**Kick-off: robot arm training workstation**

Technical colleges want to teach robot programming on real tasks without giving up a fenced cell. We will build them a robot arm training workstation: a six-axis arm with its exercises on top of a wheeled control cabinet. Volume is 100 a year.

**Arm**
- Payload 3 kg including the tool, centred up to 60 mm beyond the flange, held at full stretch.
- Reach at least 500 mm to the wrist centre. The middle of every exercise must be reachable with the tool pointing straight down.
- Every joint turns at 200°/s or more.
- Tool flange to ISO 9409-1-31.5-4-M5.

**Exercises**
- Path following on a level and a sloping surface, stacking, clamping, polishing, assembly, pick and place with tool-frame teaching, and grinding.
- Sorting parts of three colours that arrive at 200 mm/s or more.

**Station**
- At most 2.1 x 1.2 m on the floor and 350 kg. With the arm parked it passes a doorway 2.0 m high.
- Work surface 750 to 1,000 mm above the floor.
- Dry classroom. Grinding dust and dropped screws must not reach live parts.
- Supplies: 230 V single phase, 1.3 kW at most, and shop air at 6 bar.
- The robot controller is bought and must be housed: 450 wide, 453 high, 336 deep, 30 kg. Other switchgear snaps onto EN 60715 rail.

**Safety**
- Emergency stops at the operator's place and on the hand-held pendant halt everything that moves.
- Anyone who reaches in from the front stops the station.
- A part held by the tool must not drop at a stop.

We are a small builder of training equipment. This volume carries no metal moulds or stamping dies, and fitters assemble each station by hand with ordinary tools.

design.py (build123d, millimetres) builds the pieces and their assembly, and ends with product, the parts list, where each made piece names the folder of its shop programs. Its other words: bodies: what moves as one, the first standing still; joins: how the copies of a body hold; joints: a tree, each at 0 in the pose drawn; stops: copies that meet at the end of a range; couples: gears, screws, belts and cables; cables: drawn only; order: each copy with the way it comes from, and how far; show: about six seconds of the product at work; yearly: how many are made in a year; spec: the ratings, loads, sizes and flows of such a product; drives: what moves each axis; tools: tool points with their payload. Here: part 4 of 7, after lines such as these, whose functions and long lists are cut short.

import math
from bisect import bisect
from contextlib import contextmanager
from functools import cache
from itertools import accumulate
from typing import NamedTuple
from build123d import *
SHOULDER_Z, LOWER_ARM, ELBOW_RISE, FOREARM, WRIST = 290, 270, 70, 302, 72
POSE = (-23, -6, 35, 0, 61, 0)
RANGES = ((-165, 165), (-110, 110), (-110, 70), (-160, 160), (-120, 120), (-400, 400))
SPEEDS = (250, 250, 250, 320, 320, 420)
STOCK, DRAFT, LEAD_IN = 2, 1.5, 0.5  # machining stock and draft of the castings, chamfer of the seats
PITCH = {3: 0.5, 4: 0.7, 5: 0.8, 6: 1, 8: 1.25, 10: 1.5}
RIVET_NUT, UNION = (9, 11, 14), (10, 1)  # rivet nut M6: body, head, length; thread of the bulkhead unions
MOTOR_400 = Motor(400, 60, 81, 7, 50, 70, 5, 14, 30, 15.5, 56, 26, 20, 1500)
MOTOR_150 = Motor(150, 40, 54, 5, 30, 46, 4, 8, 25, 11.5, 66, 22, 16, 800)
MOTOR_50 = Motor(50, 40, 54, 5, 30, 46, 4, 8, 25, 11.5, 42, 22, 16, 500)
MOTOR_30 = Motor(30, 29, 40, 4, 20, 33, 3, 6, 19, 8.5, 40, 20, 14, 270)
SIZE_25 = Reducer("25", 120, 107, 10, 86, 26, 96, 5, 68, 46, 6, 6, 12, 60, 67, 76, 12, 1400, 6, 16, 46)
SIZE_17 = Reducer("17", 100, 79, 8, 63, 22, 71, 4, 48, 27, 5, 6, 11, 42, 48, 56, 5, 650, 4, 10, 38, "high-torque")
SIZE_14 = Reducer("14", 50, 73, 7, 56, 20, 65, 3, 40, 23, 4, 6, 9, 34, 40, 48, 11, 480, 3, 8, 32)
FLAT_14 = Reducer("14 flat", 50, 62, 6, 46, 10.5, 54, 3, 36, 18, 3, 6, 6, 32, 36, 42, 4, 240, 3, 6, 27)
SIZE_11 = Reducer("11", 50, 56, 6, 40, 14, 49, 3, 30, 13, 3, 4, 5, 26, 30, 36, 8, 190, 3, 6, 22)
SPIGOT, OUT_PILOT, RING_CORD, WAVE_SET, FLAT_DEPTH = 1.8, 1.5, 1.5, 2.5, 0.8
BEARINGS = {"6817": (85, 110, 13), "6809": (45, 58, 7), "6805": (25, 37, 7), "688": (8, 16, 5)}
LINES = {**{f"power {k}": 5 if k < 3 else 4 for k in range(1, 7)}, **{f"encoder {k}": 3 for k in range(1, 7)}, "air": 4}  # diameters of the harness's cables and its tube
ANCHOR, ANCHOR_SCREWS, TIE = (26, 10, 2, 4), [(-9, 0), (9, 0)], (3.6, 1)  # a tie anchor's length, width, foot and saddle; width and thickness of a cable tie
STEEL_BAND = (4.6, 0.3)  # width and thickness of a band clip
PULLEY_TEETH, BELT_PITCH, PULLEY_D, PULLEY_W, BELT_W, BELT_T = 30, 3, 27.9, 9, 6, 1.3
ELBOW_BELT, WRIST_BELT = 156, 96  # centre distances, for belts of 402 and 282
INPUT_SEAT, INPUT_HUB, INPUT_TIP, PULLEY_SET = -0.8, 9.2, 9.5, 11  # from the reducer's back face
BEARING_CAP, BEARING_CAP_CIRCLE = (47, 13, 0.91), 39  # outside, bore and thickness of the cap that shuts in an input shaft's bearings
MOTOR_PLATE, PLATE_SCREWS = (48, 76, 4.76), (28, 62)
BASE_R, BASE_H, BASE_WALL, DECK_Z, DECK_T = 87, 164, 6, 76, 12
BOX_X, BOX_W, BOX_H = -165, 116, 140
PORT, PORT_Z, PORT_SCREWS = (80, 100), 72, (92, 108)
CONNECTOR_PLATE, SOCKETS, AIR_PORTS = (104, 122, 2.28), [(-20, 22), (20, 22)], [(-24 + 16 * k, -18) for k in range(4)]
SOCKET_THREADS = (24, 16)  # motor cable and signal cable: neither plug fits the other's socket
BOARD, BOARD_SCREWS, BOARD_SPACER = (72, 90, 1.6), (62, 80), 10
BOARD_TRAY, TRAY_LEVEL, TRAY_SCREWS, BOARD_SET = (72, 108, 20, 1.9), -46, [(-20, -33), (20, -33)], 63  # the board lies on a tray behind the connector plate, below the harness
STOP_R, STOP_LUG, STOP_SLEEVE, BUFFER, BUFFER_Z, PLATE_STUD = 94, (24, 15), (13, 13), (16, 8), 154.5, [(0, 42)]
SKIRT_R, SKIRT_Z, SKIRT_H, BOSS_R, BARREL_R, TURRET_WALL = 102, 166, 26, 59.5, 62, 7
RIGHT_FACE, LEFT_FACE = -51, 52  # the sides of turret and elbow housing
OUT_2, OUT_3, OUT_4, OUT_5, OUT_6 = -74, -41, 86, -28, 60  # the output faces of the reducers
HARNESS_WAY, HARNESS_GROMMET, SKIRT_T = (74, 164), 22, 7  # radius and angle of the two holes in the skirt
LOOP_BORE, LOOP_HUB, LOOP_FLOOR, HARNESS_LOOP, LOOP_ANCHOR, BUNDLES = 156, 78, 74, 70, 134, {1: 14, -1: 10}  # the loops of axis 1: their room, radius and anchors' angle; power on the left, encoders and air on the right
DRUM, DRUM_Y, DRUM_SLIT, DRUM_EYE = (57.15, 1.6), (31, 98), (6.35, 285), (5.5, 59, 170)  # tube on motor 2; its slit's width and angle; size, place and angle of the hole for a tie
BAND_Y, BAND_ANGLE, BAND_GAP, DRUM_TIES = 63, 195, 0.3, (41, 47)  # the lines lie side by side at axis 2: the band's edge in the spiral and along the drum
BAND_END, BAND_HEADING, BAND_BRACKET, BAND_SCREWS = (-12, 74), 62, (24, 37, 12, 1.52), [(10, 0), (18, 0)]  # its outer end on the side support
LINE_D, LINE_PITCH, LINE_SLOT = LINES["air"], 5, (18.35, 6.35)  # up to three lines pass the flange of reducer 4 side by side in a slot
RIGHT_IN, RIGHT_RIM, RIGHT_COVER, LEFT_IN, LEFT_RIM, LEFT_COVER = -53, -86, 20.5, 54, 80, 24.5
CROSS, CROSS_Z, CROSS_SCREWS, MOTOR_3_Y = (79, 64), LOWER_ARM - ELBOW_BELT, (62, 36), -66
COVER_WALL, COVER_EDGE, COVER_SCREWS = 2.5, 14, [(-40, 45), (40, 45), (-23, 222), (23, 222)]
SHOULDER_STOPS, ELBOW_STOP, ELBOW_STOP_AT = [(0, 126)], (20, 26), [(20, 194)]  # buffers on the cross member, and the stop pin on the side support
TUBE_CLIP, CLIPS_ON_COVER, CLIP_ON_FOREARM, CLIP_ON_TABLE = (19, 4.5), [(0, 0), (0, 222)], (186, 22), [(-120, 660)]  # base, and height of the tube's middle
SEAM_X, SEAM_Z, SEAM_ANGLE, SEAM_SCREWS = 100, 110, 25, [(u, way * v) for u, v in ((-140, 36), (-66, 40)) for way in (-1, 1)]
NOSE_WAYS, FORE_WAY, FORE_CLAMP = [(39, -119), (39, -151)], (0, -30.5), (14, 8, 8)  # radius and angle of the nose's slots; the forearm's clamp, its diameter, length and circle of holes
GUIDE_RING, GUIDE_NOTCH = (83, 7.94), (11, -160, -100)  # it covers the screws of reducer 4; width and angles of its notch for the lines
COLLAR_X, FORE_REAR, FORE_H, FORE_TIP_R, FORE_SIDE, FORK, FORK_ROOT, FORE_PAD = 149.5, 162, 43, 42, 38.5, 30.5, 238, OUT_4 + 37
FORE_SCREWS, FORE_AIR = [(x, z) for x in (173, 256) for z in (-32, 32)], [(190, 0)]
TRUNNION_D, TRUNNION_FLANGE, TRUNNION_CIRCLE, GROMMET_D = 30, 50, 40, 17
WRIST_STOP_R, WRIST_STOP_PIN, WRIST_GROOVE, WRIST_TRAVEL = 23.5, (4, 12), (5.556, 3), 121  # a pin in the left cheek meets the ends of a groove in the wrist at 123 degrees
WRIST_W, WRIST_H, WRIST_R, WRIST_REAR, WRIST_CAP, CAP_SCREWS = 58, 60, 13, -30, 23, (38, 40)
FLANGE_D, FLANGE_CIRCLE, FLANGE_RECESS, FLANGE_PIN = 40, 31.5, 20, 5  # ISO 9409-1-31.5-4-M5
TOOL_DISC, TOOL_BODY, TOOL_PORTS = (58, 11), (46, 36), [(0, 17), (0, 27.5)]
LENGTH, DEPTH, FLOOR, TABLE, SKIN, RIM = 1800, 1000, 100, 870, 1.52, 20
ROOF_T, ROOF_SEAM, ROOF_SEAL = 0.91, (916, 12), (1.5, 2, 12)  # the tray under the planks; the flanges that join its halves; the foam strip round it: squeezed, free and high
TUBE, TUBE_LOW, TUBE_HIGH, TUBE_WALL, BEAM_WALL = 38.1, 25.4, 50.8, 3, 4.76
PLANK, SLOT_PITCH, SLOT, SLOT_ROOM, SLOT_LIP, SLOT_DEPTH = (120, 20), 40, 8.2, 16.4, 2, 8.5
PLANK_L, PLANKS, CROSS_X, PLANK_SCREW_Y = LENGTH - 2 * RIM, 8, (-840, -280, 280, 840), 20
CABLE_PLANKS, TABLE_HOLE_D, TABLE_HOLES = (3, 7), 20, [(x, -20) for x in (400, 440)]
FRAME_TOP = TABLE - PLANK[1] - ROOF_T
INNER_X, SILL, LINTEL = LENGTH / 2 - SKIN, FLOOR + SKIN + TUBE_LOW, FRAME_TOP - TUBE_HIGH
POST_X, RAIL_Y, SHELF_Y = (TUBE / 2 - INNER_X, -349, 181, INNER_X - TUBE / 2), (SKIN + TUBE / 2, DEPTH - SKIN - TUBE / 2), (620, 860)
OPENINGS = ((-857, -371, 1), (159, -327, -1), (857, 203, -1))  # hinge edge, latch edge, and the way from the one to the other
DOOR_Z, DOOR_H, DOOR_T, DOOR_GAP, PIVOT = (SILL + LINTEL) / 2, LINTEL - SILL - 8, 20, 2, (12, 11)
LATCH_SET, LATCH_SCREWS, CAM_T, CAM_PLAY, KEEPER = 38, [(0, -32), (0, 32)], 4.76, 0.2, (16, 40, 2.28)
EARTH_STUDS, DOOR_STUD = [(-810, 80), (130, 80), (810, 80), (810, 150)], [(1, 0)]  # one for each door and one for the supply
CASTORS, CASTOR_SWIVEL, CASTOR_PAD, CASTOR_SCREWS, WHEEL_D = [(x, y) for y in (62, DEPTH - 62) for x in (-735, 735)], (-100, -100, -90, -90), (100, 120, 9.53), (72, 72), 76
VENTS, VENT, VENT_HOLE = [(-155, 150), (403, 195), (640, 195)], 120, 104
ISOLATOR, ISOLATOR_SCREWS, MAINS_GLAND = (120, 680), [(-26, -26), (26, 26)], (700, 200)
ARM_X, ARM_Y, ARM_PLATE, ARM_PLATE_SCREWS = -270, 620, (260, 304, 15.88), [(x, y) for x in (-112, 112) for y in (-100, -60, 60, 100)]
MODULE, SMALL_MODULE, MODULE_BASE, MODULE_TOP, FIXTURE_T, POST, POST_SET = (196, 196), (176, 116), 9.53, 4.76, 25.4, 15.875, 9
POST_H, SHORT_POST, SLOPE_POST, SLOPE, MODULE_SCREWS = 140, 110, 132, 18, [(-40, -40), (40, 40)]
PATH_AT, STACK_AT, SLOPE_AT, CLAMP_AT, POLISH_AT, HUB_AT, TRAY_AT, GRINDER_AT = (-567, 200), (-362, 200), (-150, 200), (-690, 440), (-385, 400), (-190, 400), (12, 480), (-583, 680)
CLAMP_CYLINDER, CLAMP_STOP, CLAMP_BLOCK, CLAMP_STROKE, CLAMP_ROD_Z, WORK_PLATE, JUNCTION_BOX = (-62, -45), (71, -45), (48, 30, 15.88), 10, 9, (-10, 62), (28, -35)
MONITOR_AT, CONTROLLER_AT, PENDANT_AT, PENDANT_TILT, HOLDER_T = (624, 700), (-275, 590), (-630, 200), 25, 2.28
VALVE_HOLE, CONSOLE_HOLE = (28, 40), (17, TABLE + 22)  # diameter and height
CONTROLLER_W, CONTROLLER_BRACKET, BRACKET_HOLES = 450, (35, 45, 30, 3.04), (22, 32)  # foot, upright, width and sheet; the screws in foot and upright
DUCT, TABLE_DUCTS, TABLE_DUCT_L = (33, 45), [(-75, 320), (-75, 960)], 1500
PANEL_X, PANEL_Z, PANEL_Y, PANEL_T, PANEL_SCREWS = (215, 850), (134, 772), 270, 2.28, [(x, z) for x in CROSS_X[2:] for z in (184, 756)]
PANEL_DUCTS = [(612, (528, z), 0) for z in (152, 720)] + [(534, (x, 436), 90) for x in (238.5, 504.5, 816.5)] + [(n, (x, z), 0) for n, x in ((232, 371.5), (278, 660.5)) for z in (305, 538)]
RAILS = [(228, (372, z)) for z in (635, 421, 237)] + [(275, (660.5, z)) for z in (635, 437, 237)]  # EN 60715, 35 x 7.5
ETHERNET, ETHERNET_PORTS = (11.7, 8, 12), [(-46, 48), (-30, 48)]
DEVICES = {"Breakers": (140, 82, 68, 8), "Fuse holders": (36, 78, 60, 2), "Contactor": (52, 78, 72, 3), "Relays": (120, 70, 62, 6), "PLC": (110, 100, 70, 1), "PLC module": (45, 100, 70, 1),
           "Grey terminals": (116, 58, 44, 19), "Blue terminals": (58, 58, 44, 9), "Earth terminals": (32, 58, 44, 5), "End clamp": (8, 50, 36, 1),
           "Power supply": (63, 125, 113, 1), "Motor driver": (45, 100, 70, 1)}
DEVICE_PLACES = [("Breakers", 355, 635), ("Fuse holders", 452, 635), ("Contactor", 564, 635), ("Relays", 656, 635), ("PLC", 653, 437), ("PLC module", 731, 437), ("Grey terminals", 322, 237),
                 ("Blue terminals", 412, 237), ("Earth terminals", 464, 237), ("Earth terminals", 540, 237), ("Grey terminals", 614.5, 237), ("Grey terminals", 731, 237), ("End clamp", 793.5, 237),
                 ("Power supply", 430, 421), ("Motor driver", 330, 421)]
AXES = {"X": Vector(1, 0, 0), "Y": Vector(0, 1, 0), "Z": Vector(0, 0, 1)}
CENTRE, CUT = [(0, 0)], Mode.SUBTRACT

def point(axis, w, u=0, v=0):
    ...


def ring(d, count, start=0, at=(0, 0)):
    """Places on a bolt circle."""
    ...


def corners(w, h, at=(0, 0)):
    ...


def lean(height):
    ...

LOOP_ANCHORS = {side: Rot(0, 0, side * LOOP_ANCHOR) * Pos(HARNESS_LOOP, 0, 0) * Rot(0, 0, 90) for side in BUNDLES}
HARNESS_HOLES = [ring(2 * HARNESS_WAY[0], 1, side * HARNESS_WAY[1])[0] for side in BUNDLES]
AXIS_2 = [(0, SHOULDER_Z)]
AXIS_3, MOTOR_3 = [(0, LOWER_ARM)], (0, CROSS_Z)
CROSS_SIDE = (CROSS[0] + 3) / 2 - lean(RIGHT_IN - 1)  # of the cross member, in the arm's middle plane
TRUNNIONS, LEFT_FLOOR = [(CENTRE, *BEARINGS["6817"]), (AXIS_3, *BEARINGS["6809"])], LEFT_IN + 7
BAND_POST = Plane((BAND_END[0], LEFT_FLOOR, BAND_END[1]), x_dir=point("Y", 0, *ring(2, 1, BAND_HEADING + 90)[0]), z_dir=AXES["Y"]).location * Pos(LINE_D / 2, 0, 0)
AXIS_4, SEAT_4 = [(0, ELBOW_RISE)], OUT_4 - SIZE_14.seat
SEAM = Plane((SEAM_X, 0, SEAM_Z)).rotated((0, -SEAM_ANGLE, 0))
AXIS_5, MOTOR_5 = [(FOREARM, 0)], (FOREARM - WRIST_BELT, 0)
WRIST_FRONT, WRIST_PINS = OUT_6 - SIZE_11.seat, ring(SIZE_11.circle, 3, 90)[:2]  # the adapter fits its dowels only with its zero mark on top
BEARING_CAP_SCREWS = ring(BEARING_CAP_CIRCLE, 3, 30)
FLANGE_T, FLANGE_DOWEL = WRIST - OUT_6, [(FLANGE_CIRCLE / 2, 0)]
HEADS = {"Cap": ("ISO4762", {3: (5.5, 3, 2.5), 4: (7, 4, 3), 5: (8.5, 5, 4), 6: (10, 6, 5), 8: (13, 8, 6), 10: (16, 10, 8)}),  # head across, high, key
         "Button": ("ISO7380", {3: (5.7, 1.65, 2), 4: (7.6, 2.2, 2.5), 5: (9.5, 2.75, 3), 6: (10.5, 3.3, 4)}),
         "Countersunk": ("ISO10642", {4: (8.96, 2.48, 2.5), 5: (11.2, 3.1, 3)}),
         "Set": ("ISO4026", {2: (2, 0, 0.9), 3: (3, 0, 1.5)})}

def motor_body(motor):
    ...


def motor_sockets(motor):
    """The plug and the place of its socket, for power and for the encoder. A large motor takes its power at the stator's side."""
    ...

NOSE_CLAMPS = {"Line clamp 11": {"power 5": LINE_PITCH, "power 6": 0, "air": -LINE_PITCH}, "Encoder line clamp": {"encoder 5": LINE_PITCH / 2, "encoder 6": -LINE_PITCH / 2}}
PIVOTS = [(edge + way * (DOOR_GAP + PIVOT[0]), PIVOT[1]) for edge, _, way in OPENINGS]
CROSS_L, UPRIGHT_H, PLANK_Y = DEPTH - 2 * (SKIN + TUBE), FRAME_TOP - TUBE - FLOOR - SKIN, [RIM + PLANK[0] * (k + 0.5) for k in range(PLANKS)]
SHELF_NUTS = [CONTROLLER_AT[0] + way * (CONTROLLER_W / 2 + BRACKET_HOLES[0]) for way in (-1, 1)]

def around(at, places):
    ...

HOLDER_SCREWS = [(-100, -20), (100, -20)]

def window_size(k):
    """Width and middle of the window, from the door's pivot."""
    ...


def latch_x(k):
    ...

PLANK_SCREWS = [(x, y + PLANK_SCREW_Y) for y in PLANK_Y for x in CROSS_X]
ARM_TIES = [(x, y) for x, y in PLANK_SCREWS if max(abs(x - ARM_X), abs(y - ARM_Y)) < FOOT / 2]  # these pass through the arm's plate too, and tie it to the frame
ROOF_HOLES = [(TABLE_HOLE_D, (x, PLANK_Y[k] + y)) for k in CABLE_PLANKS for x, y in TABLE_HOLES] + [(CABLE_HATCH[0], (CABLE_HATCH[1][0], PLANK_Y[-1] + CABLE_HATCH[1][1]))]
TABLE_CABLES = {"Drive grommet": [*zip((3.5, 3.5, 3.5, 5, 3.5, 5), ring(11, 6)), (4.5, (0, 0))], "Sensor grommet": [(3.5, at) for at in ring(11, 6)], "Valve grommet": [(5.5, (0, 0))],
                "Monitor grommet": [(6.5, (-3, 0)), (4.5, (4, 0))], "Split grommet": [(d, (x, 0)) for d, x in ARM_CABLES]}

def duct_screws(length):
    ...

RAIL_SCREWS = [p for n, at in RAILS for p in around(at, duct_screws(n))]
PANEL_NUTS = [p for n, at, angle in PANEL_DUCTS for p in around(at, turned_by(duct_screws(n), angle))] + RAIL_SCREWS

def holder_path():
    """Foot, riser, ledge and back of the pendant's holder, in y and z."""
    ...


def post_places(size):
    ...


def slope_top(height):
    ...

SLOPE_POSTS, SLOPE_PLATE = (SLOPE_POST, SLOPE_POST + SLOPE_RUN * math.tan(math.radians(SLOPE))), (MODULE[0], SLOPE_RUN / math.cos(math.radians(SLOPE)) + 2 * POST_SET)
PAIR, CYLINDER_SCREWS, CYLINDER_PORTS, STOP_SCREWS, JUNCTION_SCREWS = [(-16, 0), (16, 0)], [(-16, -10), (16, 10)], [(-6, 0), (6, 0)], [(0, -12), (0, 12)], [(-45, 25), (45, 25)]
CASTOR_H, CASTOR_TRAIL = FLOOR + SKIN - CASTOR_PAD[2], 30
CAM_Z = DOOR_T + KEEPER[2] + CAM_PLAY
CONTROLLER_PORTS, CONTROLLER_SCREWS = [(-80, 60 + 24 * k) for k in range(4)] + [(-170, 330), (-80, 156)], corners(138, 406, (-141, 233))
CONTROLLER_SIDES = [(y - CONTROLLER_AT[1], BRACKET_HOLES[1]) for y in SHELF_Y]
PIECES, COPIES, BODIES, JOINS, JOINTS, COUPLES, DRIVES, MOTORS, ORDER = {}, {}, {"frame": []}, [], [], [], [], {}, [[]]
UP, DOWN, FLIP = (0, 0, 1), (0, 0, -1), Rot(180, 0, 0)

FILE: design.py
WHITE, GREY, BLACK, ALU, BLUE = "#e6e6e4 paint", "#b9beb9 paint", "black plastic", "aluminium", "#1c5f9e paint"


def made(material, finish, *names, **more):
    for name in names:
        PIECES[name] = {"folder": name.lower().replace(" ", "_"), "material": material, "finish": finish, **more}


def bought(name, what, finish=None, grams=None, material=None, threads=None, flexible=False):
    facts = {"finish": finish, "grams": grams and round(grams), "material": material, "threads": threads, "flexible": flexible}
    PIECES[name] = {"bought": what, **{k: v for k, v in facts.items() if v}}
    return name


def threads(m, a, b, at=CENTRE, axis="Z", male=False, pitch=None):
    return [{"male": male, "d": m, "pitch": pitch or PITCH[m], "from": point(axis, a, *p), "to": point(axis, b, *p)} for p in at]


def spot(frame, *p):
    return (frame * Pos(*p)).position


def way_of(frame, way):
    return spot(frame, *way) - frame.position


def on(frame, axis, w, at=CENTRE, way=1):
    """Places on a face across the axis at w, their z pointing that way along it."""
    return [frame * Plane(point(axis, w, *p), x_dir=AXES["Y" if axis == "X" else "X"], z_dir=AXES[axis] * way).location for p in at]


def copy(piece, body, *places):
    names = [f"{piece}-{len(COPIES.setdefault(piece, [])) + k + 1}" for k in range(len(places))]
    COPIES[piece] += places
    BODIES.setdefault(body, []).extend(names)
    return names


def step(names, frame, way=UP, travel=150, **how):
    ORDER[-1].append({"put": names, **(how or ({"from": way_of(frame, way), "travel": travel} if ORDER[-1] else {}))})
    return names


def put(piece, body, *places, way=UP, travel=150, **how):
    """way: where the piece comes from, in its own frame."""
    return step(copy(piece, body, *places), places[0], way, travel, **how)


@contextmanager
def group(name, frame=Location(), way=UP, travel=300, **how):
    """What is put inside is built aside, and then put in as one."""
    ORDER.append([])
    yield
    steps = ORDER.pop()
    ORDER[0].append({"group": name, "steps": steps})
    step(["@" + name], frame, way, travel, **how)


def screws(kind, m, length, body, places, travel=None, **how):
    return put(bought(f"{kind} screw M{m}x{length}", f"{HEADS[kind][0]} M{m}x{length}"), body, *places, travel=travel or length + 40, **how)


def join(how, first, *others):
    JOINS.extend([other, first, how] for other in others)


def bearing(name, outer, inner, place, way=UP):
    """outer, inner: the bodies that carry the two rings."""
    what, grams = f"ball bearing {name}-2RS, clearance C4, with a rubbing seal on each side", {"6817": 135, "6809": 20, "6805": 11, "688": 2}[name]
    rings = [copy(bought(f"Bearing {name} {part} ring", what, "steel", grams), body, place)[0] for part, body in (("outer", outer), ("inner", inner))]
    return step(rings, place, way)


def hinge(name, parent, child, frame, **more):
    JOINTS.append({"name": name, "type": "hinge", "on": parent, "moves": child, "at": frame.position, "axis": way_of(frame, UP), **more})


def slide(body, frame, axis, stroke, **more):
    JOINTS.append({"name": body, "type": "slide", "on": "frame", "moves": body, "at": frame.position, "axis": axis, "range": [0, stroke], **more})


PLUG_FACTS = {"Large motor plug": "keyed power plug with latch, 2 x 3 shrouded contacts at 4.2 pitch, 600 V 9 A", "Motor plug": "keyed power plug with latch, 2 x 3 shrouded contacts at 3.0 pitch, 600 V 5 A",
              "Encoder plug": "keyed signal plug with latch, 6 contacts at 1.25 pitch"}


def servo(motor, axis, body, place, dress=None):
    """The four parts of a motor, its screws and its plugs. Windings, brake and frame are wired to its power socket inside it. dress fits what goes onto it while it stands on its flange."""
    what, w = f"AC servo motor 200 V {motor.watts} W, 3000 rpm rated and 6000 at most, with shaft seal, 24 V brake and absolute encoder", f"{motor.watts} W"
    end = threads(motor.screw // 5 + 3, -motor.reach, 9 - motor.reach)
    parts = [copy(bought(f"{part} {w}", what, finish, share * motor.grams, None, tapped_end), carrier, place)[0] for part, finish, share, tapped_end, carrier in (
        ("Motor stator", "dark grey paint", 0.55, None, body), ("Motor rotor", "steel", 0.2, end, f"rotor {axis}"), ("Motor brake", "blackened steel", 0.2, None, body), ("Motor encoder", "#b02018 plastic", 0.05, None, body))]
    if dress:
        with group(f"motor {axis}", place):
            step(parts, place)
            dress(parts[2])
    else:
        step(parts, place)
    screws("Cap", motor.screw, {5: 12, 4: 10, 3: 8}[motor.screw], body, on(place, "Z", motor.flange, ring(motor.circle, 4, 45)), 110)
    for name, socket in motor_sockets(motor).values():
        join("press", parts[0 if name == "Large motor plug" else 3], *put(bought(name, PLUG_FACTS[name], BLACK, 2), body, place * socket, travel=20))  # pushed in and latched
    hinge(f"motor {axis}", body, f"rotor {axis}", place)
    MOTORS[axis] = (motor, body, place)
    return parts[:2]


def dowels(d, length, body, tight_in, places, way=UP):
    join("press", tight_in, *put(bought(f"Dowel {d}x{length}", f"ISO2338 {d}x{length}"), body, *places, way=way, travel=length + 30))


def gearing(axis, unit, shaft, tip, driver, fixed, frame, output, out_frame):
    """Wave generator, O-ring and reducer go onto the shaft and flange that are there."""
    what, size = f"strain wave reducer unit size {unit.size}, {unit.series} series, {unit.ratio}:1, with crossed-roller bearing and lip seal", f"size {unit.size}"
    wave = put(bought(f"Wave generator {size}", what, "steel", 0.12 * unit.grams), driver, frame, way=DOWN)
    screws("Cap", 3 + (shaft > 8), 6, driver, on(frame, "Z", tip - 0.5, way=-1))
    put(bought(f"O-ring {unit.ring}", f"ORING {unit.ring}x{RING_CORD}"), fixed, frame * Pos(0, 0, unit.back - 0.55), way=DOWN)
    parts = copy(bought(f"Circular spline {size}", what, "blackened steel" if axis == 6 else "steel", 0.66 * unit.grams), fixed, frame)
    parts += copy(bought(f"Flexspline {size}", what, "steel", 0.22 * unit.grams, None, threads(unit.out_screw, 0, unit.floor, ring(unit.out_circle, unit.out_count))), output, out_frame)
    with group(f"reducer {axis}", frame, DOWN, 150):  # the dowels are pressed in while the cup is empty, with an anvil under its floor
        step(parts, frame)
        dowels(unit.pin, unit.pin_length, output, parts[1], on(out_frame, "Z", -unit.pin_length / 2, unit.pins), DOWN)
    COUPLES.append({"follows": f"input {axis}" if driver.startswith("input") else f"motor {axis}", "drive": f"axis {axis}", "ratio": unit.ratio * RATIO_SIGNS[axis - 1], "between": [wave[0], parts[1]], "unit": True})


def rate(axis, motor):
    rated, peak = TORQUES[axis - 1]
    DRIVES.append({"joint": f"axis {axis}", "by": motor, "rated": rated, "peak": peak, "speed": SPEEDS[axis - 1], "brake": True})


def direct_drive(axis, unit, motor, adapter, length, fixed, frame, output, out_frame, guide=False, dress=None):
    """Motor, adapter and reducer go in as one, motor first, and one bolt circle holds them. guide: the harness passes through the adapter."""
    with group(f"drive {axis}", frame, DOWN, 200):
        flange = put(adapter, fixed, frame * Pos(0, 0, unit.back))[0]
        for (name, lines), (r, angle) in zip(NOSE_CLAMPS.items(), NOSE_WAYS if guide else ()):
            place = on(frame, "Z", unit.seat, way=-1)[0] * Rot(0, 0, angle) * Pos(r, 0, 0) * Rot(0, 0, 90)
            join("press", flange, *put(bought(name, f"split cable clamp for {len(lines)} lines, {unit.adapter} long", "black rubber", 1, "rubber"), fixed, place, way=DOWN, travel=30))
        rate(axis, servo(motor, axis, fixed, frame * Pos(0, 0, unit.seat), dress))
        gearing(axis, unit, motor.shaft, unit.seat - motor.reach, f"rotor {axis}", fixed, frame, output, out_frame)
    if guide:
        put("Guide ring", fixed, *on(frame, "Z", unit.nose, way=-1))
    screws("Cap", unit.screw, length, fixed, on(frame, "Z", unit.nose - guide * (GUIDE_RING[1] - 3), ring(unit.circle, 6), -1), 90 + 30 * guide)


def pulley(body, place, way=UP):
    name = put(bought("Pulley", "timing pulley 3GT, 30 teeth, bore 8", ALU, 14, None, threads(3, 4, PULLEY_D / 2 - 1.2, [(0, PULLEY_W / 2)], "X")), body, place, way=way)
    screws("Set", 3, 8, body, on(place, "X", 4 - FLAT_DEPTH + 8, [(0, PULLEY_W / 2)]))
    return name[0]


def toothed_belt(centres, body, place):
    length = 2 * centres + PULLEY_TEETH * BELT_PITCH
    return put(bought(f"Belt {length}", f"timing belt {length}-3GT-6", "black rubber", length / 60, "rubber"), body, place * Pos(0, 0, PULLEY_W / 2), in_place="wound")[0]


def belt_drive(axis, unit, motor, housing, length, centres, motor_z, toward, fixed, frame, output, out_frame):
    """The reducer with its input shaft, then the motor on its sliding plate, then the belt. toward: the belt's direction in the reducer's frame."""
    back, shaft = frame * Pos(0, 0, unit.back), f"input {axis}"
    with group(f"drive {axis}", frame, UP, 120):
        case = put(housing, fixed, back)
        rings = [bearing("688", fixed, shaft, back * Pos(0, 0, z)) for z in (INPUT_SEAT, INPUT_HUB - BEARINGS["688"][2])]
        put("Bearing cap", fixed, back * Pos(0, 0, INPUT_HUB))
        screws("Button", 3, 6, fixed, on(back, "Z", INPUT_HUB + BEARING_CAP[2], BEARING_CAP_SCREWS))
        spindle = put("Input shaft", shaft, back, way=DOWN)
        join("press", case[0], *(r[0] for r in rings))
        join("press", spindle[0], *(r[1] for r in rings))
        driven = pulley(shaft, back * Pos(0, 0, PULLEY_SET))
        gearing(axis, unit, 8, unit.back - INPUT_TIP, shaft, fixed, frame, output, out_frame)
    screws("Cap", unit.screw, length, fixed, on(back, "Z", unit.adapter, ring(unit.circle, 6)))
    run = back * Rot(0, 0, toward)
    plate = run * Pos(centres, 0, motor_z - unit.back)
    with group(f"motor {axis}", frame, UP, 160):
        put("Motor plate", fixed, plate)
        rate(axis, servo(motor, axis, fixed, plate * FLIP))
        driver = pulley(f"rotor {axis}", run * Pos(centres, 0, PULLEY_SET))
    screws("Cap", 4, 10, fixed, on(plate, "Z", MOTOR_PLATE[2], corners(*PLATE_SCREWS)))
    hinge(shaft, fixed, shaft, back * FLIP)
    COUPLES.append({"follows": f"motor {axis}", "drive": shaft, "between": [driver, driven], "belt": toothed_belt(centres, fixed, run * Pos(0, 0, PULLEY_SET))})


def spacers(length, body, places, way=UP):
    what = bought(f"Spacer {length}", f"hexagon spacer M3 x {length}, male and female", "brass", length / 5, "brass", threads(3, 0, -6, male=True) + threads(3, length, length - 8))
    return put(what, body, *places, way=way, travel=50)


def buffers(body, places):
    put(bought("Stop buffer", f"polyurethane buffer {BUFFER[0]} x {BUFFER[1]}, 90 Shore A, with M4 stud", "#dedbd0 rubber", 3, "rubber", threads(4, 0, -6, male=True)), body, *places, travel=20)


def loop_anchors(body, frame, turn=Location()):
    for side, d in BUNDLES.items():
        place = frame * LOOP_ANCHORS[side] * turn
        put(bought(f"Tie anchor {d}", f"screw-on cable tie anchor {ANCHOR[0]} x {ANCHOR[1]}, with its tie round a bundle of {d}", "white plastic", 1, "PA6"), body, place)
        screws("Button", 3, 8, body, on(place, "Z", ANCHOR[2], ANCHOR_SCREWS), 110)


def cable_ties(piece, body, tied_to, *places):
    join("tie", tied_to, *put(bought(piece, f"cable tie {TIE[0]} wide, heat stabilised", "white plastic", 1, "PA6"), body, *places, in_place="tied"))


def tube_clips(body, stuck_on, places):
    join("glue", stuck_on, *put(bought("Tube clip", "self-adhesive cable tie mount 19 x 19, with tie", "white plastic", 1, "PA6"), body, *places, travel=20))


GROMMETS = {"Long grommet": (GROMMET_D, 20.6), "Harness grommet": (HARNESS_GROMMET, SKIRT_T + 0.6), "Console grommet": (CONSOLE_HOLE[0], 1.6), "Valve box grommet": (VALVE_HOLE[0], 1.6),  # hole, grip
            "Elbow grommet": (BEARINGS["6809"][0] - 10, LEFT_FLOOR - LEFT_FACE + BEARINGS["6809"][2] - 0.5), **{name: (d, 21) for name, (d, _) in zip(TABLE_CABLES, ROOF_HOLES)}}


def grommets(piece, body, seat_of, *places):
    d, grip = GROMMETS[piece]
    join("snap", seat_of, *put(bought(piece, f"cable grommet for a hole of {d}, grip {grip:g}", "black rubber", 2, "rubber"), body, *places, travel=40))


def nuts(m, body, places, **how):
    return put(bought(f"Nut M{m}", f"ISO4032 M{m}"), body, *places, **how)


def clinch_nuts(m, sheet, places):
    join("press", sheet, *put(bought(f"Clinch nut M{m}", f"CLINCH M{m}"), "frame", *places, travel=20))


def rivet_nuts(tube_name, places):
    join("crimp", tube_name, *put(bought("Rivet nut", "countersunk rivet nut M6", "zinc steel", 4, None, threads(6, 0, -RIVET_NUT[2])), "frame", *places, travel=30))


def earth_studs(body, sheet, places):
    """places: on the sheet's far face."""
    join("press", sheet, *put(bought("Earth stud", "STUD M5x12"), body, *places, way=DOWN, travel=20))
    return places


def earth_nuts(body, t, places, travel=40):
    put(bought("Washer M5", "ISO7089 M5"), body, *[p * Pos(0, 0, t) for p in places], travel=travel)
    nuts(5, body, [p * Pos(0, 0, t + 1) for p in places], travel=travel)


def air_unions(body, *places):
    return put(bought("Air union", "push-in bulkhead union M10 x 1 for 4 mm tube", "nickel", 9, "brass", threads(UNION[0], 0, -12, male=True, pitch=UNION[1])), body, *places, travel=30)


def speed_controllers(*places, **how):
    what = "one-way flow control elbow M5 for 4 mm tube, meter-out, with lock nut"
    put(bought("Speed controller", what, "nickel", 7, "brass", threads(5, 0, -3.2, male=True)), "frame", *places, travel=30, **how)


def air_fittings(body, *places):
    return put(bought("Air fitting", "push-in fitting M5 for 4 mm tube", "nickel", 4, "brass", threads(5, 0, -4, male=True)), body, *places, travel=30)


# Lasting and peak torque at the joints: the lower of what the reducer bears and what the motor gives through it at 75%.
TORQUES = ((67, 167), (67, 167), (31, 70), (5.4, 17.8), (4.8, 12), (3.5, 8.3))
RATIO_SIGNS = (1, -1, -1, 1, -1, 1)
ARM = Pos(ARM_X, ARM_Y, TABLE + ARM_PLATE[2]) * Rot(0, 0, -90)
TURRET = ARM * Rot(0, 0, POSE[0])
LOWER = TURRET * Pos(0, 0, SHOULDER_Z) * Rot(0, POSE[1], 0)
UPPER = LOWER * Pos(0, 0, LOWER_ARM) * Rot(0, POSE[2], 0)
FORE = UPPER * Pos(0, 0, ELBOW_RISE) * Rot(POSE[3], 0, 0)
HAND = FORE * Pos(FOREARM, 0, 0) * Rot(0, POSE[4], 0)
FLANGE = on(HAND * Rot(POSE[5], 0, 0), "X", WRIST)[0]
PORT_PLATE = ARM * Plane((BOX_X, 0, PORT_Z), x_dir=(0, -1, 0), z_dir=(-1, 0, 0)).location
FORE_CLIP = FORE * Pos(FORE_REAR, 0, FORE_H + lean(FORE_SIDE + STOCK)) * Rot(-DRAFT, math.degrees((FORE_H - FORE_TIP_R) / (FOREARM - FORE_REAR)), 0) * Pos(CLIP_ON_FOREARM[0] - FORE_REAR, CLIP_ON_FOREARM[1], 0)
TRAY = PORT_PLATE * Pos(0, TRAY_LEVEL, 0) * Rot(-90, 0, 0)
ENCODER_BOARD = TRAY * Pos(0, BOARD_SET, BOARD_TRAY[3] + BOARD_SPACER)
LINKS = ["frame", "turret", "lower arm", "elbow", "forearm", "wrist", "flange"]
BAND_LINES = ("power 3", "power 4", "power 5", "power 6", "air", "encoder 3", "encoder 4", "encoder 5", "encoder 6")
BAND = {name: edge - (LINES[name] + BAND_GAP) / 2 for name, edge in zip(BAND_LINES, accumulate(LINES[name] + BAND_GAP for name in BAND_LINES))}  # each line's middle, from the band's edge
BAND_R, BAND_WIDTH = (DRUM[0] + LINE_D) / 2, sum(LINES[name] + BAND_GAP for name in BAND)
BAND_SPREAD = math.degrees((BAND_WIDTH + LINES["encoder 2"]) / BAND_R) / 2
BRAKE_4, MOTOR_TIE = 0.9 * motor_body(MOTOR_50), on(UPPER, "X", SEAT_4 - MOTOR_50.stator - MOTOR_50.brake + 1, AXIS_4)[0] * Rot(0, 0, -90)


def about_2(y, angle):
    return on(TURRET, "Y", y, AXIS_2)[0] * Rot(0, 0, -angle)


def fit_drum(brake):
    """The harness drum springs onto the brake of motor 2, and the steel band draws its slit shut."""
    drum = put("Harness drum", "turret", about_2(0, DRUM_SLIT[1]))[0]
    join("press", brake, drum)
    join("clamp", drum, *put(bought("Drum band", f"stainless steel band clip {STEEL_BAND[0]} wide", "steel", 3), "turret", about_2(DRUM_Y[0] + 0.5, DRUM_SLIT[1])))

def build_arm():
    """All screws of the arm and the conveyor go in with thread locker."""
    made("aluminium A356", WHITE, "Base", "Turret", "Lower arm", "Side support", "Elbow housing", "Forearm")
    made("aluminium 6061-T6", WHITE, "Wrist body", "Elbow nose", "Wrist adapter")
    made("aluminium 6061-T6", ALU, "Shoulder adapter", "Elbow input housing", "Wrist input housing", "Wrist trunnion", "Guide ring", "Harness drum")
    made("steel DC01", "zinc steel", "Bearing cap", "Board tray", "Harness bracket")
    made("aluminium 6061-T6", "black paint", "Tool body")
    made("steel C45", "blackened steel", "Input shaft", "Tool flange")
    made("mild steel S235", "zinc steel", "Motor plate", "Connector plate")
    made("ABS", "#e6e6e4 plastic", "Belt cover", "Cable cover")
    made("resin", WHITE, "Elbow cover", "Forearm cover", "Wrist cap")
    made("FR4", "green", "Encoder board")
    frames = [ARM, on(LOWER, "Y", 0)[0], on(UPPER, "Y", 0)[0], on(FORE, "X", OUT_4)[0], on(HAND, "Y", 0)[0], FLANGE]
    for k, frame in enumerate(frames):  # the controller limits the ranges; axes 1, 2, 3 and 5 have a stop a few degrees beyond each end
        hinge(f"axis {k + 1}", LINKS[k], LINKS[k + 1], frame, range=[end - POSE[k] for end in RANGES[k]])

    put("Base", "frame", ARM)
    for way in (-1, 1):
        buffers("frame", on(ARM, "Y", way * (STOP_LUG[1] / 2 - lean(BUFFER_Z - BOX_H + 1)), [(-STOP_R, BUFFER_Z)], way))
    loop_anchors("frame", ARM * Pos(0, 0, LOOP_FLOOR))
    with group("connector plate", PORT_PLATE):
        t = CONNECTOR_PLATE[2]
        plate = put("Connector plate", "frame", PORT_PLATE)[0]
        earth_nuts("frame", t, earth_studs("frame", plate, on(PORT_PLATE, "Z", t, PLATE_STUD, -1)))
        for piece, pins, at, thread in zip(("Socket", "Signal socket"), ("26 pins, 5 A lasting and 10 A peak", "4 pins and screen"), SOCKETS, SOCKET_THREADS):
            put(bought(piece, f"round socket M{thread}, {pins}", "nickel", 2 * thread, "zinc", threads(thread, 0, -12, male=True, pitch=1)), "frame", *on(PORT_PLATE, "Z", t, [at]))
            ring_nuts(thread, on(PORT_PLATE, "Z", 0, [at], -1))
        air_unions("frame", *on(PORT_PLATE, "Z", t, AIR_PORTS))
        ring_nuts(UNION[0], on(PORT_PLATE, "Z", 0, AIR_PORTS, -1))
        with group("board tray", TRAY, (0, 1, 0), 100):
            put("Board tray", "frame", TRAY)
            spacers(BOARD_SPACER, "frame", on(ENCODER_BOARD, "Z", 0, corners(*BOARD_SCREWS), -1), DOWN)
            screws("Button", 3, 8, "frame", on(TRAY, "Z", 0, corners(*BOARD_SCREWS, (0, BOARD_SET)), -1))
        screws("Button", 4, 12, "frame", on(PORT_PLATE, "Z", t, TRAY_SCREWS))
        nuts(4, "frame", on(PORT_PLATE, "Z", -BOARD_TRAY[3], TRAY_SCREWS, -1))
        put("Encoder board", "frame", ENCODER_BOARD)
        nuts(3, "frame", on(ENCODER_BOARD, "Z", BOARD[2], corners(*BOARD_SCREWS)))
    screws("Button", 4, 8, "frame", on(PORT_PLATE, "Z", t, corners(*PORT_SCREWS)))

    with group("turret", ARM):
        turret = put("Turret", "turret", TURRET)
        grommets("Harness grommet", "turret", turret[0], *on(TURRET, "Z", SKIRT_Z, HARNESS_HOLES, -1))
        loop_anchors("turret", TURRET * Pos(0, 0, SKIRT_Z), FLIP)
        direct_drive(1, SIZE_25, MOTOR_400, "Shoulder adapter", 30, "turret", TURRET * Pos(0, 0, DECK_Z), "frame", ARM * Pos(0, 0, DECK_Z))
        direct_drive(2, SIZE_25, MOTOR_400, "Shoulder adapter", 30, "turret", on(TURRET, "Y", OUT_2, AXIS_2)[0], "lower arm", on(LOWER, "Y", OUT_2)[0], dress=fit_drum)
        put(bought("Stop sleeve", f"spacer sleeve 8.4 x {STOP_SLEEVE[0]} x {STOP_SLEEVE[1]}", "zinc steel", 8), "turret", *on(TURRET, "Z", SKIRT_Z, [(STOP_R, 0)], -1), travel=110)
        screws("Cap", 8, 25, "turret", on(TURRET, "Z", SKIRT_Z - STOP_SLEEVE[1], [(STOP_R, 0)], -1), 110)  # sleeve and head meet the whole face of a buffer 2 degrees past each end of the range
        cable_ties("Drum tie", "turret", "Harness drum-1", *[about_2(y, BAND_ANGLE + BAND_SPREAD) for y in DRUM_TIES])
        cable_ties("Band tie", "turret", "Harness drum-1", about_2(DRUM_Y[1], DRUM_EYE[2] + 180) * Pos(-DRUM[0] / 2, 0, 0))
        shoulder = bearing("6817", "turret", "lower arm", on(LOWER, "Y", LEFT_FACE - BEARINGS["6817"][2])[0])
    screws("Cap", 6, 22, "frame", on(ARM, "Z", DECK_Z - DECK_T, ring(SIZE_25.out_circle, 6), -1), 100)

    with group("lower arm", LOWER, (0, -1, 0)):
        put("Lower arm", "lower arm", LOWER)
        belt_drive(3, SIZE_17, MOTOR_150, "Elbow input housing", 22, ELBOW_BELT, OUT_3 - MOTOR_3_Y, -90, "lower arm", on(LOWER, "Y", OUT_3, AXIS_3, -1)[0], "elbow", on(UPPER, "Y", OUT_3, way=-1)[0])
        for way in (-1, 1):  # these meet the edge of the turret's skirt
            buffers("lower arm", on(LOWER, "X", way * CROSS_SIDE, SHOULDER_STOPS, way))
    screws("Cap", 6, 22, "lower arm", on(LOWER, "Y", RIGHT_RIM, ring(SIZE_25.out_circle, 6), -1))
    with group("elbow", UPPER, (0, 1, 0)):
        housing = put("Elbow housing", "elbow", UPPER)
        direct_drive(4, SIZE_14, MOTOR_50, "Elbow nose", 30, "elbow", on(UPPER, "X", OUT_4, AXIS_4, -1)[0], "forearm", on(FORE, "X", OUT_4, way=-1)[0], True)
        cable_ties("Motor tie", "elbow", "Motor brake 50 W-1", MOTOR_TIE)
        elbow = bearing("6809", "elbow", "lower arm", on(UPPER, "Y", LEFT_FACE - BEARINGS["6809"][2])[0])
    screws("Cap", 5, 20, "elbow", on(UPPER, "Y", OUT_3 + 10, ring(SIZE_17.out_circle, 6)), 120)
    with group("side support", LOWER, (0, 1, 0), 150):
        support = put("Side support", "lower arm", LOWER)
        what = f"stop pin {ELBOW_STOP[0]} x {ELBOW_STOP[1]}, polyurethane on a steel core, M8"  # the elbow housing meets it at both ends
        put(bought("Stop pin", what, "#dedbd0 rubber", 25, None, threads(8, 0, 20)), "lower arm", *on(LOWER, "Y", LEFT_IN, ELBOW_STOP_AT, -1))
        screws("Cap", 8, 25, "lower arm", on(LOWER, "Y", LEFT_FLOOR, ELBOW_STOP_AT))
    screws("Cap", 5, 16, "lower arm", on(LOWER, "Y", LEFT_IN + 6, corners(*CROSS_SCREWS, MOTOR_3)))
    grommets("Elbow grommet", "lower arm", support[0], *on(LOWER, "Y", LEFT_FLOOR, AXIS_3))
    bracket = put("Harness bracket", "lower arm", LOWER * BAND_POST)[0]
    screws("Button", 3, 8, "lower arm", on(LOWER * BAND_POST, "Z", BAND_BRACKET[3], BAND_SCREWS))
    cable_ties("Bracket tie", "lower arm", bracket, LOWER * BAND_POST * Pos(0, 0, BAND_BRACKET[1]))

    with group("forearm", FORE, (1, 0, 0), 150):
        forearm = put("Forearm", "forearm", FORE)
        what = f"slit sealing insert {FORE_CLAMP[0]} x {FORE_CLAMP[1]} for five lines"
        join("press", forearm[0], *put(bought("Line clamp 8", what, "black rubber", 1, "rubber"), "forearm", *on(FORE, "X", COLLAR_X, [FORE_WAY]), way=DOWN, travel=90))
    screws("Cap", 4, 45, "forearm", on(FORE, "X", FORE_PAD, ring(SIZE_14.out_circle, 6)), 240)
    air_unions("forearm", *on(FORE, "Z", FORE_H, FORE_AIR))
    with group("wrist", FORE, (1, 0, 0)):
        wrist = put("Wrist body", "wrist", HAND)
        hand = bearing("6805", "wrist", "forearm", on(HAND, "Y", WRIST_W / 2 - BEARINGS["6805"][2])[0])
        dowels(SIZE_11.pin, SIZE_11.pin_length, "wrist", wrist[0], on(HAND, "X", WRIST_FRONT - SIZE_11.pin_length / 2, WRIST_PINS))
    belt_drive(5, FLAT_14, MOTOR_50, "Wrist input housing", 16, WRIST_BELT, FLAT_14.nose, 180, "forearm", on(FORE, "Y", OUT_5, AXIS_5, -1)[0], "wrist", on(HAND, "Y", OUT_5, way=-1)[0])
    screws("Cap", 3, 12, "wrist", on(HAND, "Y", OUT_5 + 7, ring(FLAT_14.out_circle, 6)), 90)
    dowels(*WRIST_STOP_PIN, "forearm", forearm[0], on(FORE, "Y", FORE_SIDE - WRIST_STOP_PIN[1], [(FOREARM - WRIST_STOP_R, 0)]))
    trunnion = put("Wrist trunnion", "forearm", *on(FORE, "Y", FORE_SIDE, AXIS_5))
    screws("Cap", 3, 10, "forearm", on(FORE, "Y", FORE_SIDE + 4, ring(TRUNNION_CIRCLE, 4, 45, AXIS_5[0])))
    grommets("Long grommet", "forearm", trunnion[0], *on(FORE, "Y", FORE_SIDE + 4, AXIS_5))
    direct_drive(6, SIZE_11, MOTOR_30, "Wrist adapter", 20, "wrist", on(HAND, "X", OUT_6, way=-1)[0], "flange", on(FLANGE, "Z", -FLANGE_T, way=-1)[0])
    with group("tool flange", FLANGE, UP, 150):
        flange = put("Tool flange", "flange", FLANGE)
        dowels(FLANGE_PIN, 10, "flange", flange[0], on(FLANGE, "Z", -5, FLANGE_DOWEL))
    screws("Cap", 3, 10, "flange", on(FLANGE, "Z", -6.5, ring(SIZE_11.out_circle, 4)))
    for rings, outer, inner in ((shoulder, turret, support), (elbow, housing, support), (hand, wrist, trunnion)):
        join("press", outer[0], rings[0])
        join("glue", inner[0], rings[1])  # retaining compound

    for cover, rim, height, way in (("Belt cover", RIGHT_RIM, RIGHT_COVER, -1), ("Cable cover", LEFT_RIM, LEFT_COVER, 1)):
        spacers(round(height - COVER_WALL), "lower arm", on(LOWER, "Y", rim, COVER_SCREWS, way))
        put(cover, "lower arm", LOWER * Pos(0, rim, 0) * Rot(0, 0, 90 - 90 * way), way=(0, 1, 0))
        screws("Button", 3, 8, "lower arm", on(LOWER, "Y", rim + way * height, COVER_SCREWS, way))
    put("Elbow cover", "elbow", UPPER, way=SEAM.z_dir)
    screws("Cap", 3, 10, "elbow", on(UPPER * SEAM.location, "Z", 4, SEAM_SCREWS), 110)
    for side in (FORE * Pos(0, FORE_SIDE, 0), FORE * FLIP * Pos(0, FORE_SIDE, 0)):
        put("Forearm cover", "forearm", side, way=(0, 1, 0))
        screws("Cap", 3, 12, "forearm", on(side, "Y", 6, FORE_SCREWS))
    tube_clips("lower arm", "Cable cover-1", on(LOWER, "Y", LEFT_RIM + LEFT_COVER, CLIPS_ON_COVER))
    tube_clips("forearm", forearm[0], [FORE_CLIP * Rot(0, 0, 90)])
    put("Wrist cap", "wrist", HAND, way=(-1, 0, 0))
    screws("Cap", 3, 12, "wrist", on(HAND, "X", WRIST_REAR - 6, corners(*CAP_SCREWS), -1))

    put("Tool body", "flange", FLANGE)
    screws("Cap", 5, 20, "flange", on(FLANGE, "Z", 10, ring(FLANGE_CIRCLE, 4, 45)))
    air_fittings("flange", *on(FLANGE, "X", TOOL_BODY[0] / 2 - 1, TOOL_PORTS))
    put(bought("Suction cup", "bellows suction cup 20 mm, M5", "dark green rubber", 5, "rubber", threads(5, 0, -4, male=True)), "flange", FLANGE * Pos(0, 0, TOOL_BODY[1]))


WORLD, SLOT_NUTS = Location(), []
ON_TABLE = Pos(0, 0, TABLE)


def unit(what, grams, body, place, *parts, **how):
    """A bought unit of one or more parts: (name, finish, share of the mass[, threads])."""
    names = [copy(bought(name, what, finish, share * grams, None, more[0] if more else None), body, place)[0] for name, finish, share, *more in parts]
    return step(names, place, **how)


def to_slots(frame, at, t, m=5, **how):
    """Screws a foot of thickness t to slot nuts in the table."""
    places = [spot(frame, *p, 0) for p in at]
    SLOT_NUTS.extend((m, p.X, round(p.Y)) for p in places)
    length = min(n for n in (8, 10, 12, 16, 20, 25) if n >= t + 5.5)
    screws("Button" if t < 4 else "Cap", m, length, "frame", [Pos(p.X, p.Y, TABLE + t) for p in places], 30, **how)


def ring_nuts(d, places):
    put(bought(f"Ring nut M{d}", f"ring nut M{d} x 1", "nickel", d / 5, "brass", threads(d, 0, 4, pitch=1)), "frame", *places, travel=50)


def panel_mount(piece, what, finish, grams, d, t, places):
    put(bought(piece, what, finish, grams, None, threads(d, 0, -8, male=True, pitch=1)), "frame", *places, travel=60)
    ring_nuts(d, [p * Pos(0, 0, -t) * FLIP for p in places])


def duct(length, place, fix):
    what = f"slotted wiring duct PVC {DUCT[0]} x {DUCT[1]}"
    body = put(bought(f"Duct {length}", what, "#9a9da3 plastic", 0.16 * length, "PVC"), "frame", place)
    fix()
    join("snap", body[0], *put(bought(f"Duct lid {length}", "lid for " + what, "#9a9da3 plastic", 0.06 * length, "PVC"), "frame", place))


def build_cabinet():
    made("mild steel S235", GREY, "Bottom rail", "Top rail", "End rail", "Shelf rail", "Frame post", "Cross member", "Panel upright", "Keeper", "Castor pad")
    made("steel DC01", GREY, "Floor sheet", "Front panel", "Back panel", "Left end", "Right end")
    low, about = SILL - TUBE_LOW / 2, Pos(0, DEPTH, 0) * Rot(0, 0, 180)
    floor = put("Floor sheet", "frame", Pos(0, 0, FLOOR))[0]
    clinch_nuts(4, floor, on(WORLD, "Z", FLOOR, around(PENDANT_AT, HOLDER_SCREWS), -1))
    studs = earth_studs("frame", floor, on(WORLD, "Z", FLOOR, EARTH_STUDS))
    bottom = put("Bottom rail", "frame", Pos(0, RAIL_Y[0], low), about * Pos(0, RAIL_Y[0], low))
    ends = put("End rail", "frame", *[Pos(x, DEPTH / 2, low) for x in POST_X[::3]])
    shelf = put("Shelf rail", "frame", *[Pos(0, y, low) for y in SHELF_Y])
    pads = put("Castor pad", "frame", *[Pos(*p, CASTOR_H) for p in CASTORS], way=DOWN)
    posts = put("Frame post", "frame", *[Pos(x, y, SILL) for y in RAIL_Y for x in POST_X])
    uprights = put("Panel upright", "frame", *[Pos(x, PANEL_Y + PANEL_T + TUBE / 2, FLOOR + SKIN) for x in CROSS_X[2:]])
    top = put("Top rail", "frame", Pos(0, RAIL_Y[0], LINTEL + TUBE_HIGH / 2), about * Pos(0, RAIL_Y[0], LINTEL + TUBE_HIGH / 2))
    cross = put("Cross member", "frame", *[Pos(x, DEPTH / 2, FRAME_TOP - TUBE / 2) for x in CROSS_X])
    keepers = [put("Keeper", "frame", *on(WORLD, "Y", DOOR_T, [(POST_X[k] - way * (TUBE + KEEPER[0]) / 2, DOOR_Z)]), way=DOWN)[0] for k, (_, _, way) in zip((1, 1, 2), OPENINGS)]
    left = put("Left end", "frame", Pos(-LENGTH / 2, DEPTH / 2, 0) * Rot(0, 0, -90), way=(0, -1, 0))[0]
    right = put("Right end", "frame", Pos(LENGTH / 2, DEPTH / 2, 0) * Rot(0, 0, 90), way=(0, -1, 0))[0]
    back, front = (put(piece, "frame", place, way=(0, -1, 0))[0] for piece, place in (("Back panel", about), ("Front panel", WORLD)))
    # The frame is MIG welded and the walls are stitch welded to it.
    join("weld", floor, *bottom, *ends, *shelf, *pads, *uprights)
    for k, panel in enumerate((front, back)):
        join("weld", bottom[k], *ends, *posts[4 * k:4 * k + 4], *pads[2 * k:2 * k + 2])
        join("weld", top[k], *cross, *posts[4 * k:4 * k + 4])
        join("weld", panel, top[k], bottom[k], left, right)
        join("weld", ends[k], *shelf, (left, right)[k])
        join("weld", cross[2 + k], uprights[k])
    join("weld", posts[1], *keepers[:2])
    join("weld", posts[2], keepers[2])
    earth_nuts("frame", SKIN, studs, TABLE)
    rivet_nuts(bottom[0], on(WORLD, "Z", SILL, PIVOTS))
    rivet_nuts(top[0], on(WORLD, "Z", LINTEL, PIVOTS, -1))
    for rail, y in zip(shelf, SHELF_Y):
        rivet_nuts(rail, on(WORLD, "Z", SILL, [(x, y) for x in SHELF_NUTS]))
    for k, member in enumerate(cross):
        rivet_nuts(member, on(WORLD, "Z", FRAME_TOP, PLANK_SCREWS[k::len(cross)]))
    for k, upright in enumerate(uprights):
        rivet_nuts(upright, on(WORLD, "Y", PANEL_Y + PANEL_T, PANEL_SCREWS[2 * k:2 * k + 2], -1))

    for k, (p, swivel) in enumerate(zip(CASTORS, CASTOR_SWIVEL)):
        what, place, fork, wheel = "swivel castor 76 with brake and polyamide wheel, 200 kg", Pos(*p, 0) * Rot(0, 0, swivel), f"castor {k + 1}", f"wheel {k + 1}"
        names = copy(bought("Castor plate", what, "blackened steel", 300), "frame", Pos(*p, CASTOR_H) * FLIP)
        step(names + copy(bought("Castor fork", what, "blackened steel", 250), fork, place) + copy(bought("Castor wheel", what, BLACK, 170), wheel, place), WORLD, DOWN)
        hinge(fork, "frame", fork, place * Pos(0, 0, CASTOR_H))
        hinge(wheel, fork, wheel, on(place, "Y", 0, [(CASTOR_TRAIL, WHEEL_D / 2)])[0])
        screws("Cap", 8, 12, "frame", on(Pos(*p, CASTOR_H - 3), "Z", 0, corners(*CASTOR_SCREWS), -1), 14)
    join("snap", floor, *put(bought("Vent", "snap-in filter grille 120 x 120", "#c9cbc8 plastic", 90, "ABS"), "frame", *[Pos(*p, FLOOR + SKIN) for p in VENTS]))
    return keepers, front


CONTROLLER, PANEL, HOLDER = Pos(*CONTROLLER_AT, SILL), on(WORLD, "Y", PANEL_Y, way=-1)[0], Pos(*PENDANT_AT, FLOOR + SKIN)
PENDANT = HOLDER * Pos(0, *holder_path()[3]) * Rot(90 - PENDANT_TILT, 0, 0) * Pos(0, HOLDER_T, HOLDER_T)
PLC_PORTS = [(DEVICE_PLACES[4][1] + x, DEVICE_PLACES[4][2] - DEVICES["PLC"][1] / 2, depth) for x, depth in ETHERNET_PORTS]
DEVICE_FACTS = {"Breakers": ("leakage breaker 230 V 16 A 30 mA with busbar to three 2-pole breakers C10, C4 and C2", "#dcdedb plastic", 900), "Fuse holders": ("two electronic fuses 24 V with current limiting, 2 A and 6 A", "#8f9698 plastic", 120),
                "Contactor": ("safety contactor 12 A, coil 24 V", "#dcdedb plastic", 330), "Relays": ("safety relay with two-channel inputs for emergency stops and light curtain, and five relays 24 V 5 A with lamps", "#a8262a plastic", 420),
                "PLC": ("PLC 24 V 12 W, 14 inputs, 10 transistor outputs 0.5 A, two Ethernet ports", "#3d5261 plastic", 420), "PLC module": ("PLC module 24 V 2 W, 16 inputs, 16 transistor outputs 0.5 A", "#3d5261 plastic", 220),
                "Grey terminals": ("19 terminals 2.5 mm2", "#a9adb0 plastic", 200), "Blue terminals": ("9 bridged terminals 2.5 mm2 for 0 V", "#3558a8 plastic", 100), "Earth terminals": ("5 earth terminals 2.5 mm2", "#9fb52c plastic", 70),
                "End clamp": ("end clamp for a 35 mm rail", "#a9adb0 plastic", 10), "Power supply": ("power supply 230 V to 24 V 10 A 240 W for a 35 mm rail", ALU, 1000),
                "Motor driver": ("brushless motor driver 24 V for a 35 mm rail, limited to 1.8 A", "#23252b plastic", 250)}


def build_controls():
    made("galvanised steel DX51D", "zinc steel", "Mounting panel")
    made("steel DC01", "black paint", "Pendant holder")
    made("steel DC01", "zinc steel", "Controller bracket")
    sides = [thread for way in (-1, 1) for thread in threads(6, way * CONTROLLER_W / 2, way * (CONTROLLER_W / 2 - 12), CONTROLLER_SIDES, "X")]
    with group("controller", path=[(0, 0, 10), (190, 0, 0), (0, -1000, 0)]):
        unit("robot controller 230 V 1 kW, six servo drives, brake outputs, safety board with a two-channel emergency stop output, 16 inputs and 16 outputs", 30000, "frame", CONTROLLER,
             ("Controller", "#9da69f paint", 0.97, threads(4, 6, 14, CONTROLLER_SCREWS, "Y") + sides), ("Controller front", BLACK, 0.03))
        screws("Button", 4, 12, "frame", on(CONTROLLER, "Y", -2, CONTROLLER_SCREWS, -1))
    for way in (-1, 1):
        t, places = CONTROLLER_BRACKET[3], [CONTROLLER * Pos(way * CONTROLLER_W / 2, y, 0) * Rot(0, 0, 90 - 90 * way) for y, _ in CONTROLLER_SIDES]
        put("Controller bracket", "frame", *places, way=(1, 0, 0), travel=60)
        screws("Cap", 6, 16, "frame", [place * Pos(BRACKET_HOLES[0], 0, t) for place in places])
        screws("Cap", 6, 12, "frame", [on(place, "X", t, [(0, BRACKET_HOLES[1])])[0] for place in places])
    holder = put("Pendant holder", "frame", HOLDER)
    screws("Button", 4, 6, "frame", on(HOLDER, "Z", HOLDER_T, HOLDER_SCREWS))
    join("rests", holder[0], unit("teach pendant 24 V 10 W with two-channel emergency stop and enabling switch", 1300, "frame", PENDANT, ("Pendant", "#22282a plastic", 0.96), ("Pendant screen", "#f4e6f6 plastic", 0.04), way=(0, 1, 0))[0])
    with group("panel", path=[(0, -20, 0), (4, 0, 0), (0, -400, 0)]):
        clinch_nuts(4, put("Mounting panel", "frame", PANEL * Pos(0, 0, -PANEL_T))[0], on(PANEL, "Z", -PANEL_T, PANEL_NUTS, -1))
        for length, at, angle in PANEL_DUCTS:
            place = PANEL * Pos(*at, 0) * Rot(0, 0, angle)
            duct(length, place, lambda: screws("Button", 4, 6, "frame", on(place, "Z", 1.5, duct_screws(length))))
        rails = [put(bought(f"Rail {n}", "mounting rail EN 60715 35 x 7.5", "zinc steel", 0.35 * n), "frame", PANEL * Pos(*at, 0))[0] for n, at in RAILS]
        screws("Button", 4, 6, "frame", on(PANEL, "Z", 1, RAIL_SCREWS))
        for name, x, z in DEVICE_PLACES:
            join("snap", next(rail for rail, (n, at) in zip(rails, RAILS) if at[1] == z and abs(x - at[0]) < n / 2), *put(bought(name, *DEVICE_FACTS[name]), "frame", PANEL * Pos(x, z, 0)))
        plugs = put(bought("Ethernet plug", "RJ45 plug with boot", "#2f6fc0 plastic", 3), "frame", *[PANEL * Pos(*p) for p in PLC_PORTS], way=(0, -1, 0), travel=20)
        join("press", "PLC-1", *plugs)  # pushed in and latched
    screws("Button", 6, 16, "frame", on(PANEL, "Z", 0, PANEL_SCREWS))
    place = on(WORLD, "X", LENGTH / 2, [ISOLATOR])[0]
    unit("rotary isolator 230 V 20 A, 2 poles, lockable", 190, "frame", place, ("Isolator", "#e8b512 plastic", 0.92, threads(4, 0, 5, ISOLATOR_SCREWS)), ("Isolator knob", "#b3201c plastic", 0.08))
    screws("Button", 4, 6, "frame", on(place, "Z", -SKIN, ISOLATOR_SCREWS, -1))
    panel_mount("Gland", "cable gland M24 with strain relief", BLACK, 20, 24, SKIN, on(WORLD, "Y", DEPTH, [MAINS_GLAND]))


STOPS, DOORS = [], {}


def build_doors(keepers, front):
    made("steel DC01", GREY, "Narrow door", "Wide door")
    made("acrylic", "clear", "Narrow window", "Wide window")
    made("mild steel S235", "zinc steel", "Latch cam")
    swing = round(2 * math.degrees(math.atan((PIVOT[0] + DOOR_GAP) / PIVOT[1])), 1)
    for k, (name, (_, _, way)) in enumerate(zip(("left", "middle", "right"), OPENINGS)):
        size, body, latch, pivot = "Wide" if k == 2 else "Narrow", f"{name} door", f"{name} latch", Pos(*PIVOTS[k], DOOR_Z)
        frame = DOORS[body] = pivot * Rot(0, 90 - 90 * way, 0)
        face = on(WORLD, "Y", 0, [(spot(frame, latch_x(k), 0, 0).X, DOOR_Z)])[0]
        put(bought("Door washer", "nylon spacer 8.2 x 14 x 4", "white plastic", 1, "PA6"), "frame", Pos(*PIVOTS[k], SILL), travel=20)
        with group(body, WORLD, (0, -1, 0)):
            pan = put(f"{size} door", body, frame)[0]
            earth_nuts(body, SKIN, earth_studs(body, pan, on(frame, "X", -PIVOT[0], DOOR_STUD)))
            join("glue", pan, *put(f"{size} window", body, *on(frame, "Y", SKIN - PIVOT[1], [(window_size(k)[1], 0)])))  # glazing tape
            what = "flush quarter-turn cabinet latch with key lock, end stops and detents"
            step(copy(bought("Latch housing", what, "chrome", 80, "zinc", threads(4, 0, -5, LATCH_SCREWS)), body, face)
                 + copy(bought("Latch handle", what, "chrome", 40, "zinc", threads(5, CAM_Z + CAM_T - 0.1, CAM_Z - 7)), latch, face), face, DOWN)
            screws("Button", 4, 6, body, on(face, "Z", SKIN, LATCH_SCREWS))
        for z, side in ((SILL, 1), (LINTEL, -1)):
            put(bought("Hinge pin", "shoulder screw ISO 7379 8 x 6, M6", "zinc steel", 9, None, threads(6, 0, -11, male=True)), "frame", *on(WORLD, "Z", z, [PIVOTS[k]], side),
                path=[(0, 0, 25 * side), (60 * way, 100, 0), (0, 0, TABLE)])
        from_above = [(0, 30, 0), (-110 * way, 70, 0), (0, 0, TABLE)]
        put("Latch cam", latch, face * Pos(0, 0, CAM_Z) * Rot(0, 0, 90 - 90 * way), path=from_above)
        screws("Button", 5, 8, latch, on(face, "Z", CAM_Z + CAM_T), path=from_above)
        hinge(latch, body, latch, face, range=[0, 90])
        hinge(body, "frame", body, pivot * FLIP if way > 0 else pivot, range=[0, swing], after={latch: 90})
        STOPS.extend([{"joint": body, "at": 0, "between": [pan, keepers[k]]}, {"joint": body, "at": swing, "between": [pan, front]}])


def build_table():
    """Each plank takes its first slot nuts from the end before it is screwed down; later ones are rolled in from above."""
    made("aluminium 6063-T6", ALU, "Plank", "Cable plank")
    made("galvanised steel DX51D", "zinc steel", "Left roof", "Right roof")
    with group("roof", WORLD, UP, 100):  # the planks' screws clamp it to the frame
        halves = [put(piece, "frame", Pos(0, DEPTH / 2, FRAME_TOP), way=(1, 0, 0))[0] for piece in ("Left roof", "Right roof")]
        join("glue", *halves)
        what = f"self-adhesive closed-cell EPDM foam strip {ROOF_SEAL[2]} x {ROOF_SEAL[1]}"
        join("glue", *put(bought("Roof seal", what, "#9a9da3 rubber", 20, "foam"), "frame", Pos(0, DEPTH / 2, FRAME_TOP), travel=40), *halves)
    for k, y in enumerate(PLANK_Y):
        with group(f"plank {k + 1}", WORLD, UP, 100):
            put("Cable plank" if k in CABLE_PLANKS else "Plank", "frame", Pos(0, y, TABLE))
            loose = [copy(bought(f"Slot nut M{m}", f"roll-in slot nut 8 with spring ball, M{m}", "zinc steel", 9, None, threads(m, -0.5, -7)), "frame", Pos(x, slot, TABLE))[0] for m, x, slot in SLOT_NUTS if abs(slot - y) < PLANK[0] / 2]
            if loose:
                step(loose, WORLD, (1, 0, 0), PLANK_L)
    screws("Button", 6, 16, "frame", on(WORLD, "Z", TABLE - PLANK[1] + SLOT_LIP, [p for p in PLANK_SCREWS if p not in ARM_TIES]))
    for name, (_, at) in zip(TABLE_CABLES, ROOF_HOLES):
        grommets(name, "frame", halves[at[0] > 0], *on(ON_TABLE, "Z", 0, [at]))

def module(at, size, top, posts, height):
    """Base and posts go on the table. Gives the frame that the top lies on."""
    frame, places, sloping = ON_TABLE * Pos(*at, 0), post_places(size), posts[0] != posts[1]
    with group(top.lower() + " stand"):
        put("Module base" if size == MODULE else "Small module base", "frame", frame)
        for piece, pair in zip(posts, (places[:2], places[2:])):
            put(piece, "frame", *on(frame, "Z", MODULE_BASE, pair))
        screws("Countersunk", 5, 20, "frame", on(frame, "Z", 0, places, -1))
    to_slots(frame, MODULE_SCREWS, MODULE_BASE)
    return frame * (slope_top(MODULE_BASE + sum(SLOPE_POSTS) / 2).location if sloping else Pos(0, 0, MODULE_BASE + height))


@contextmanager
def task(at, top, size=MODULE, posts=("Post", "Post"), height=POST_H, t=MODULE_TOP):
    """A task module; what is put inside is fixed to its top first."""
    under = module(at, size, top, posts, height)
    with group(top.lower(), under, UP, 100):
        put(top, "frame", under)
        yield under * Pos(0, 0, t)
    sloping = posts[0] != posts[1]
    screws("Countersunk", 5, 35 if t > 20 else 12 if sloping else 16, "frame", on(under, "Z", t, post_places(SLOPE_PLATE if sloping else size)), 40)


CLAMP_TOP = ON_TABLE * Pos(*CLAMP_AT, MODULE_BASE + POST_H + MODULE_TOP)
CLAMP_THROTTLES = [place * Rot(0, 0, 90) for place in on(CLAMP_TOP, "Z", 18, around(CLAMP_CYLINDER, CYLINDER_PORTS))]
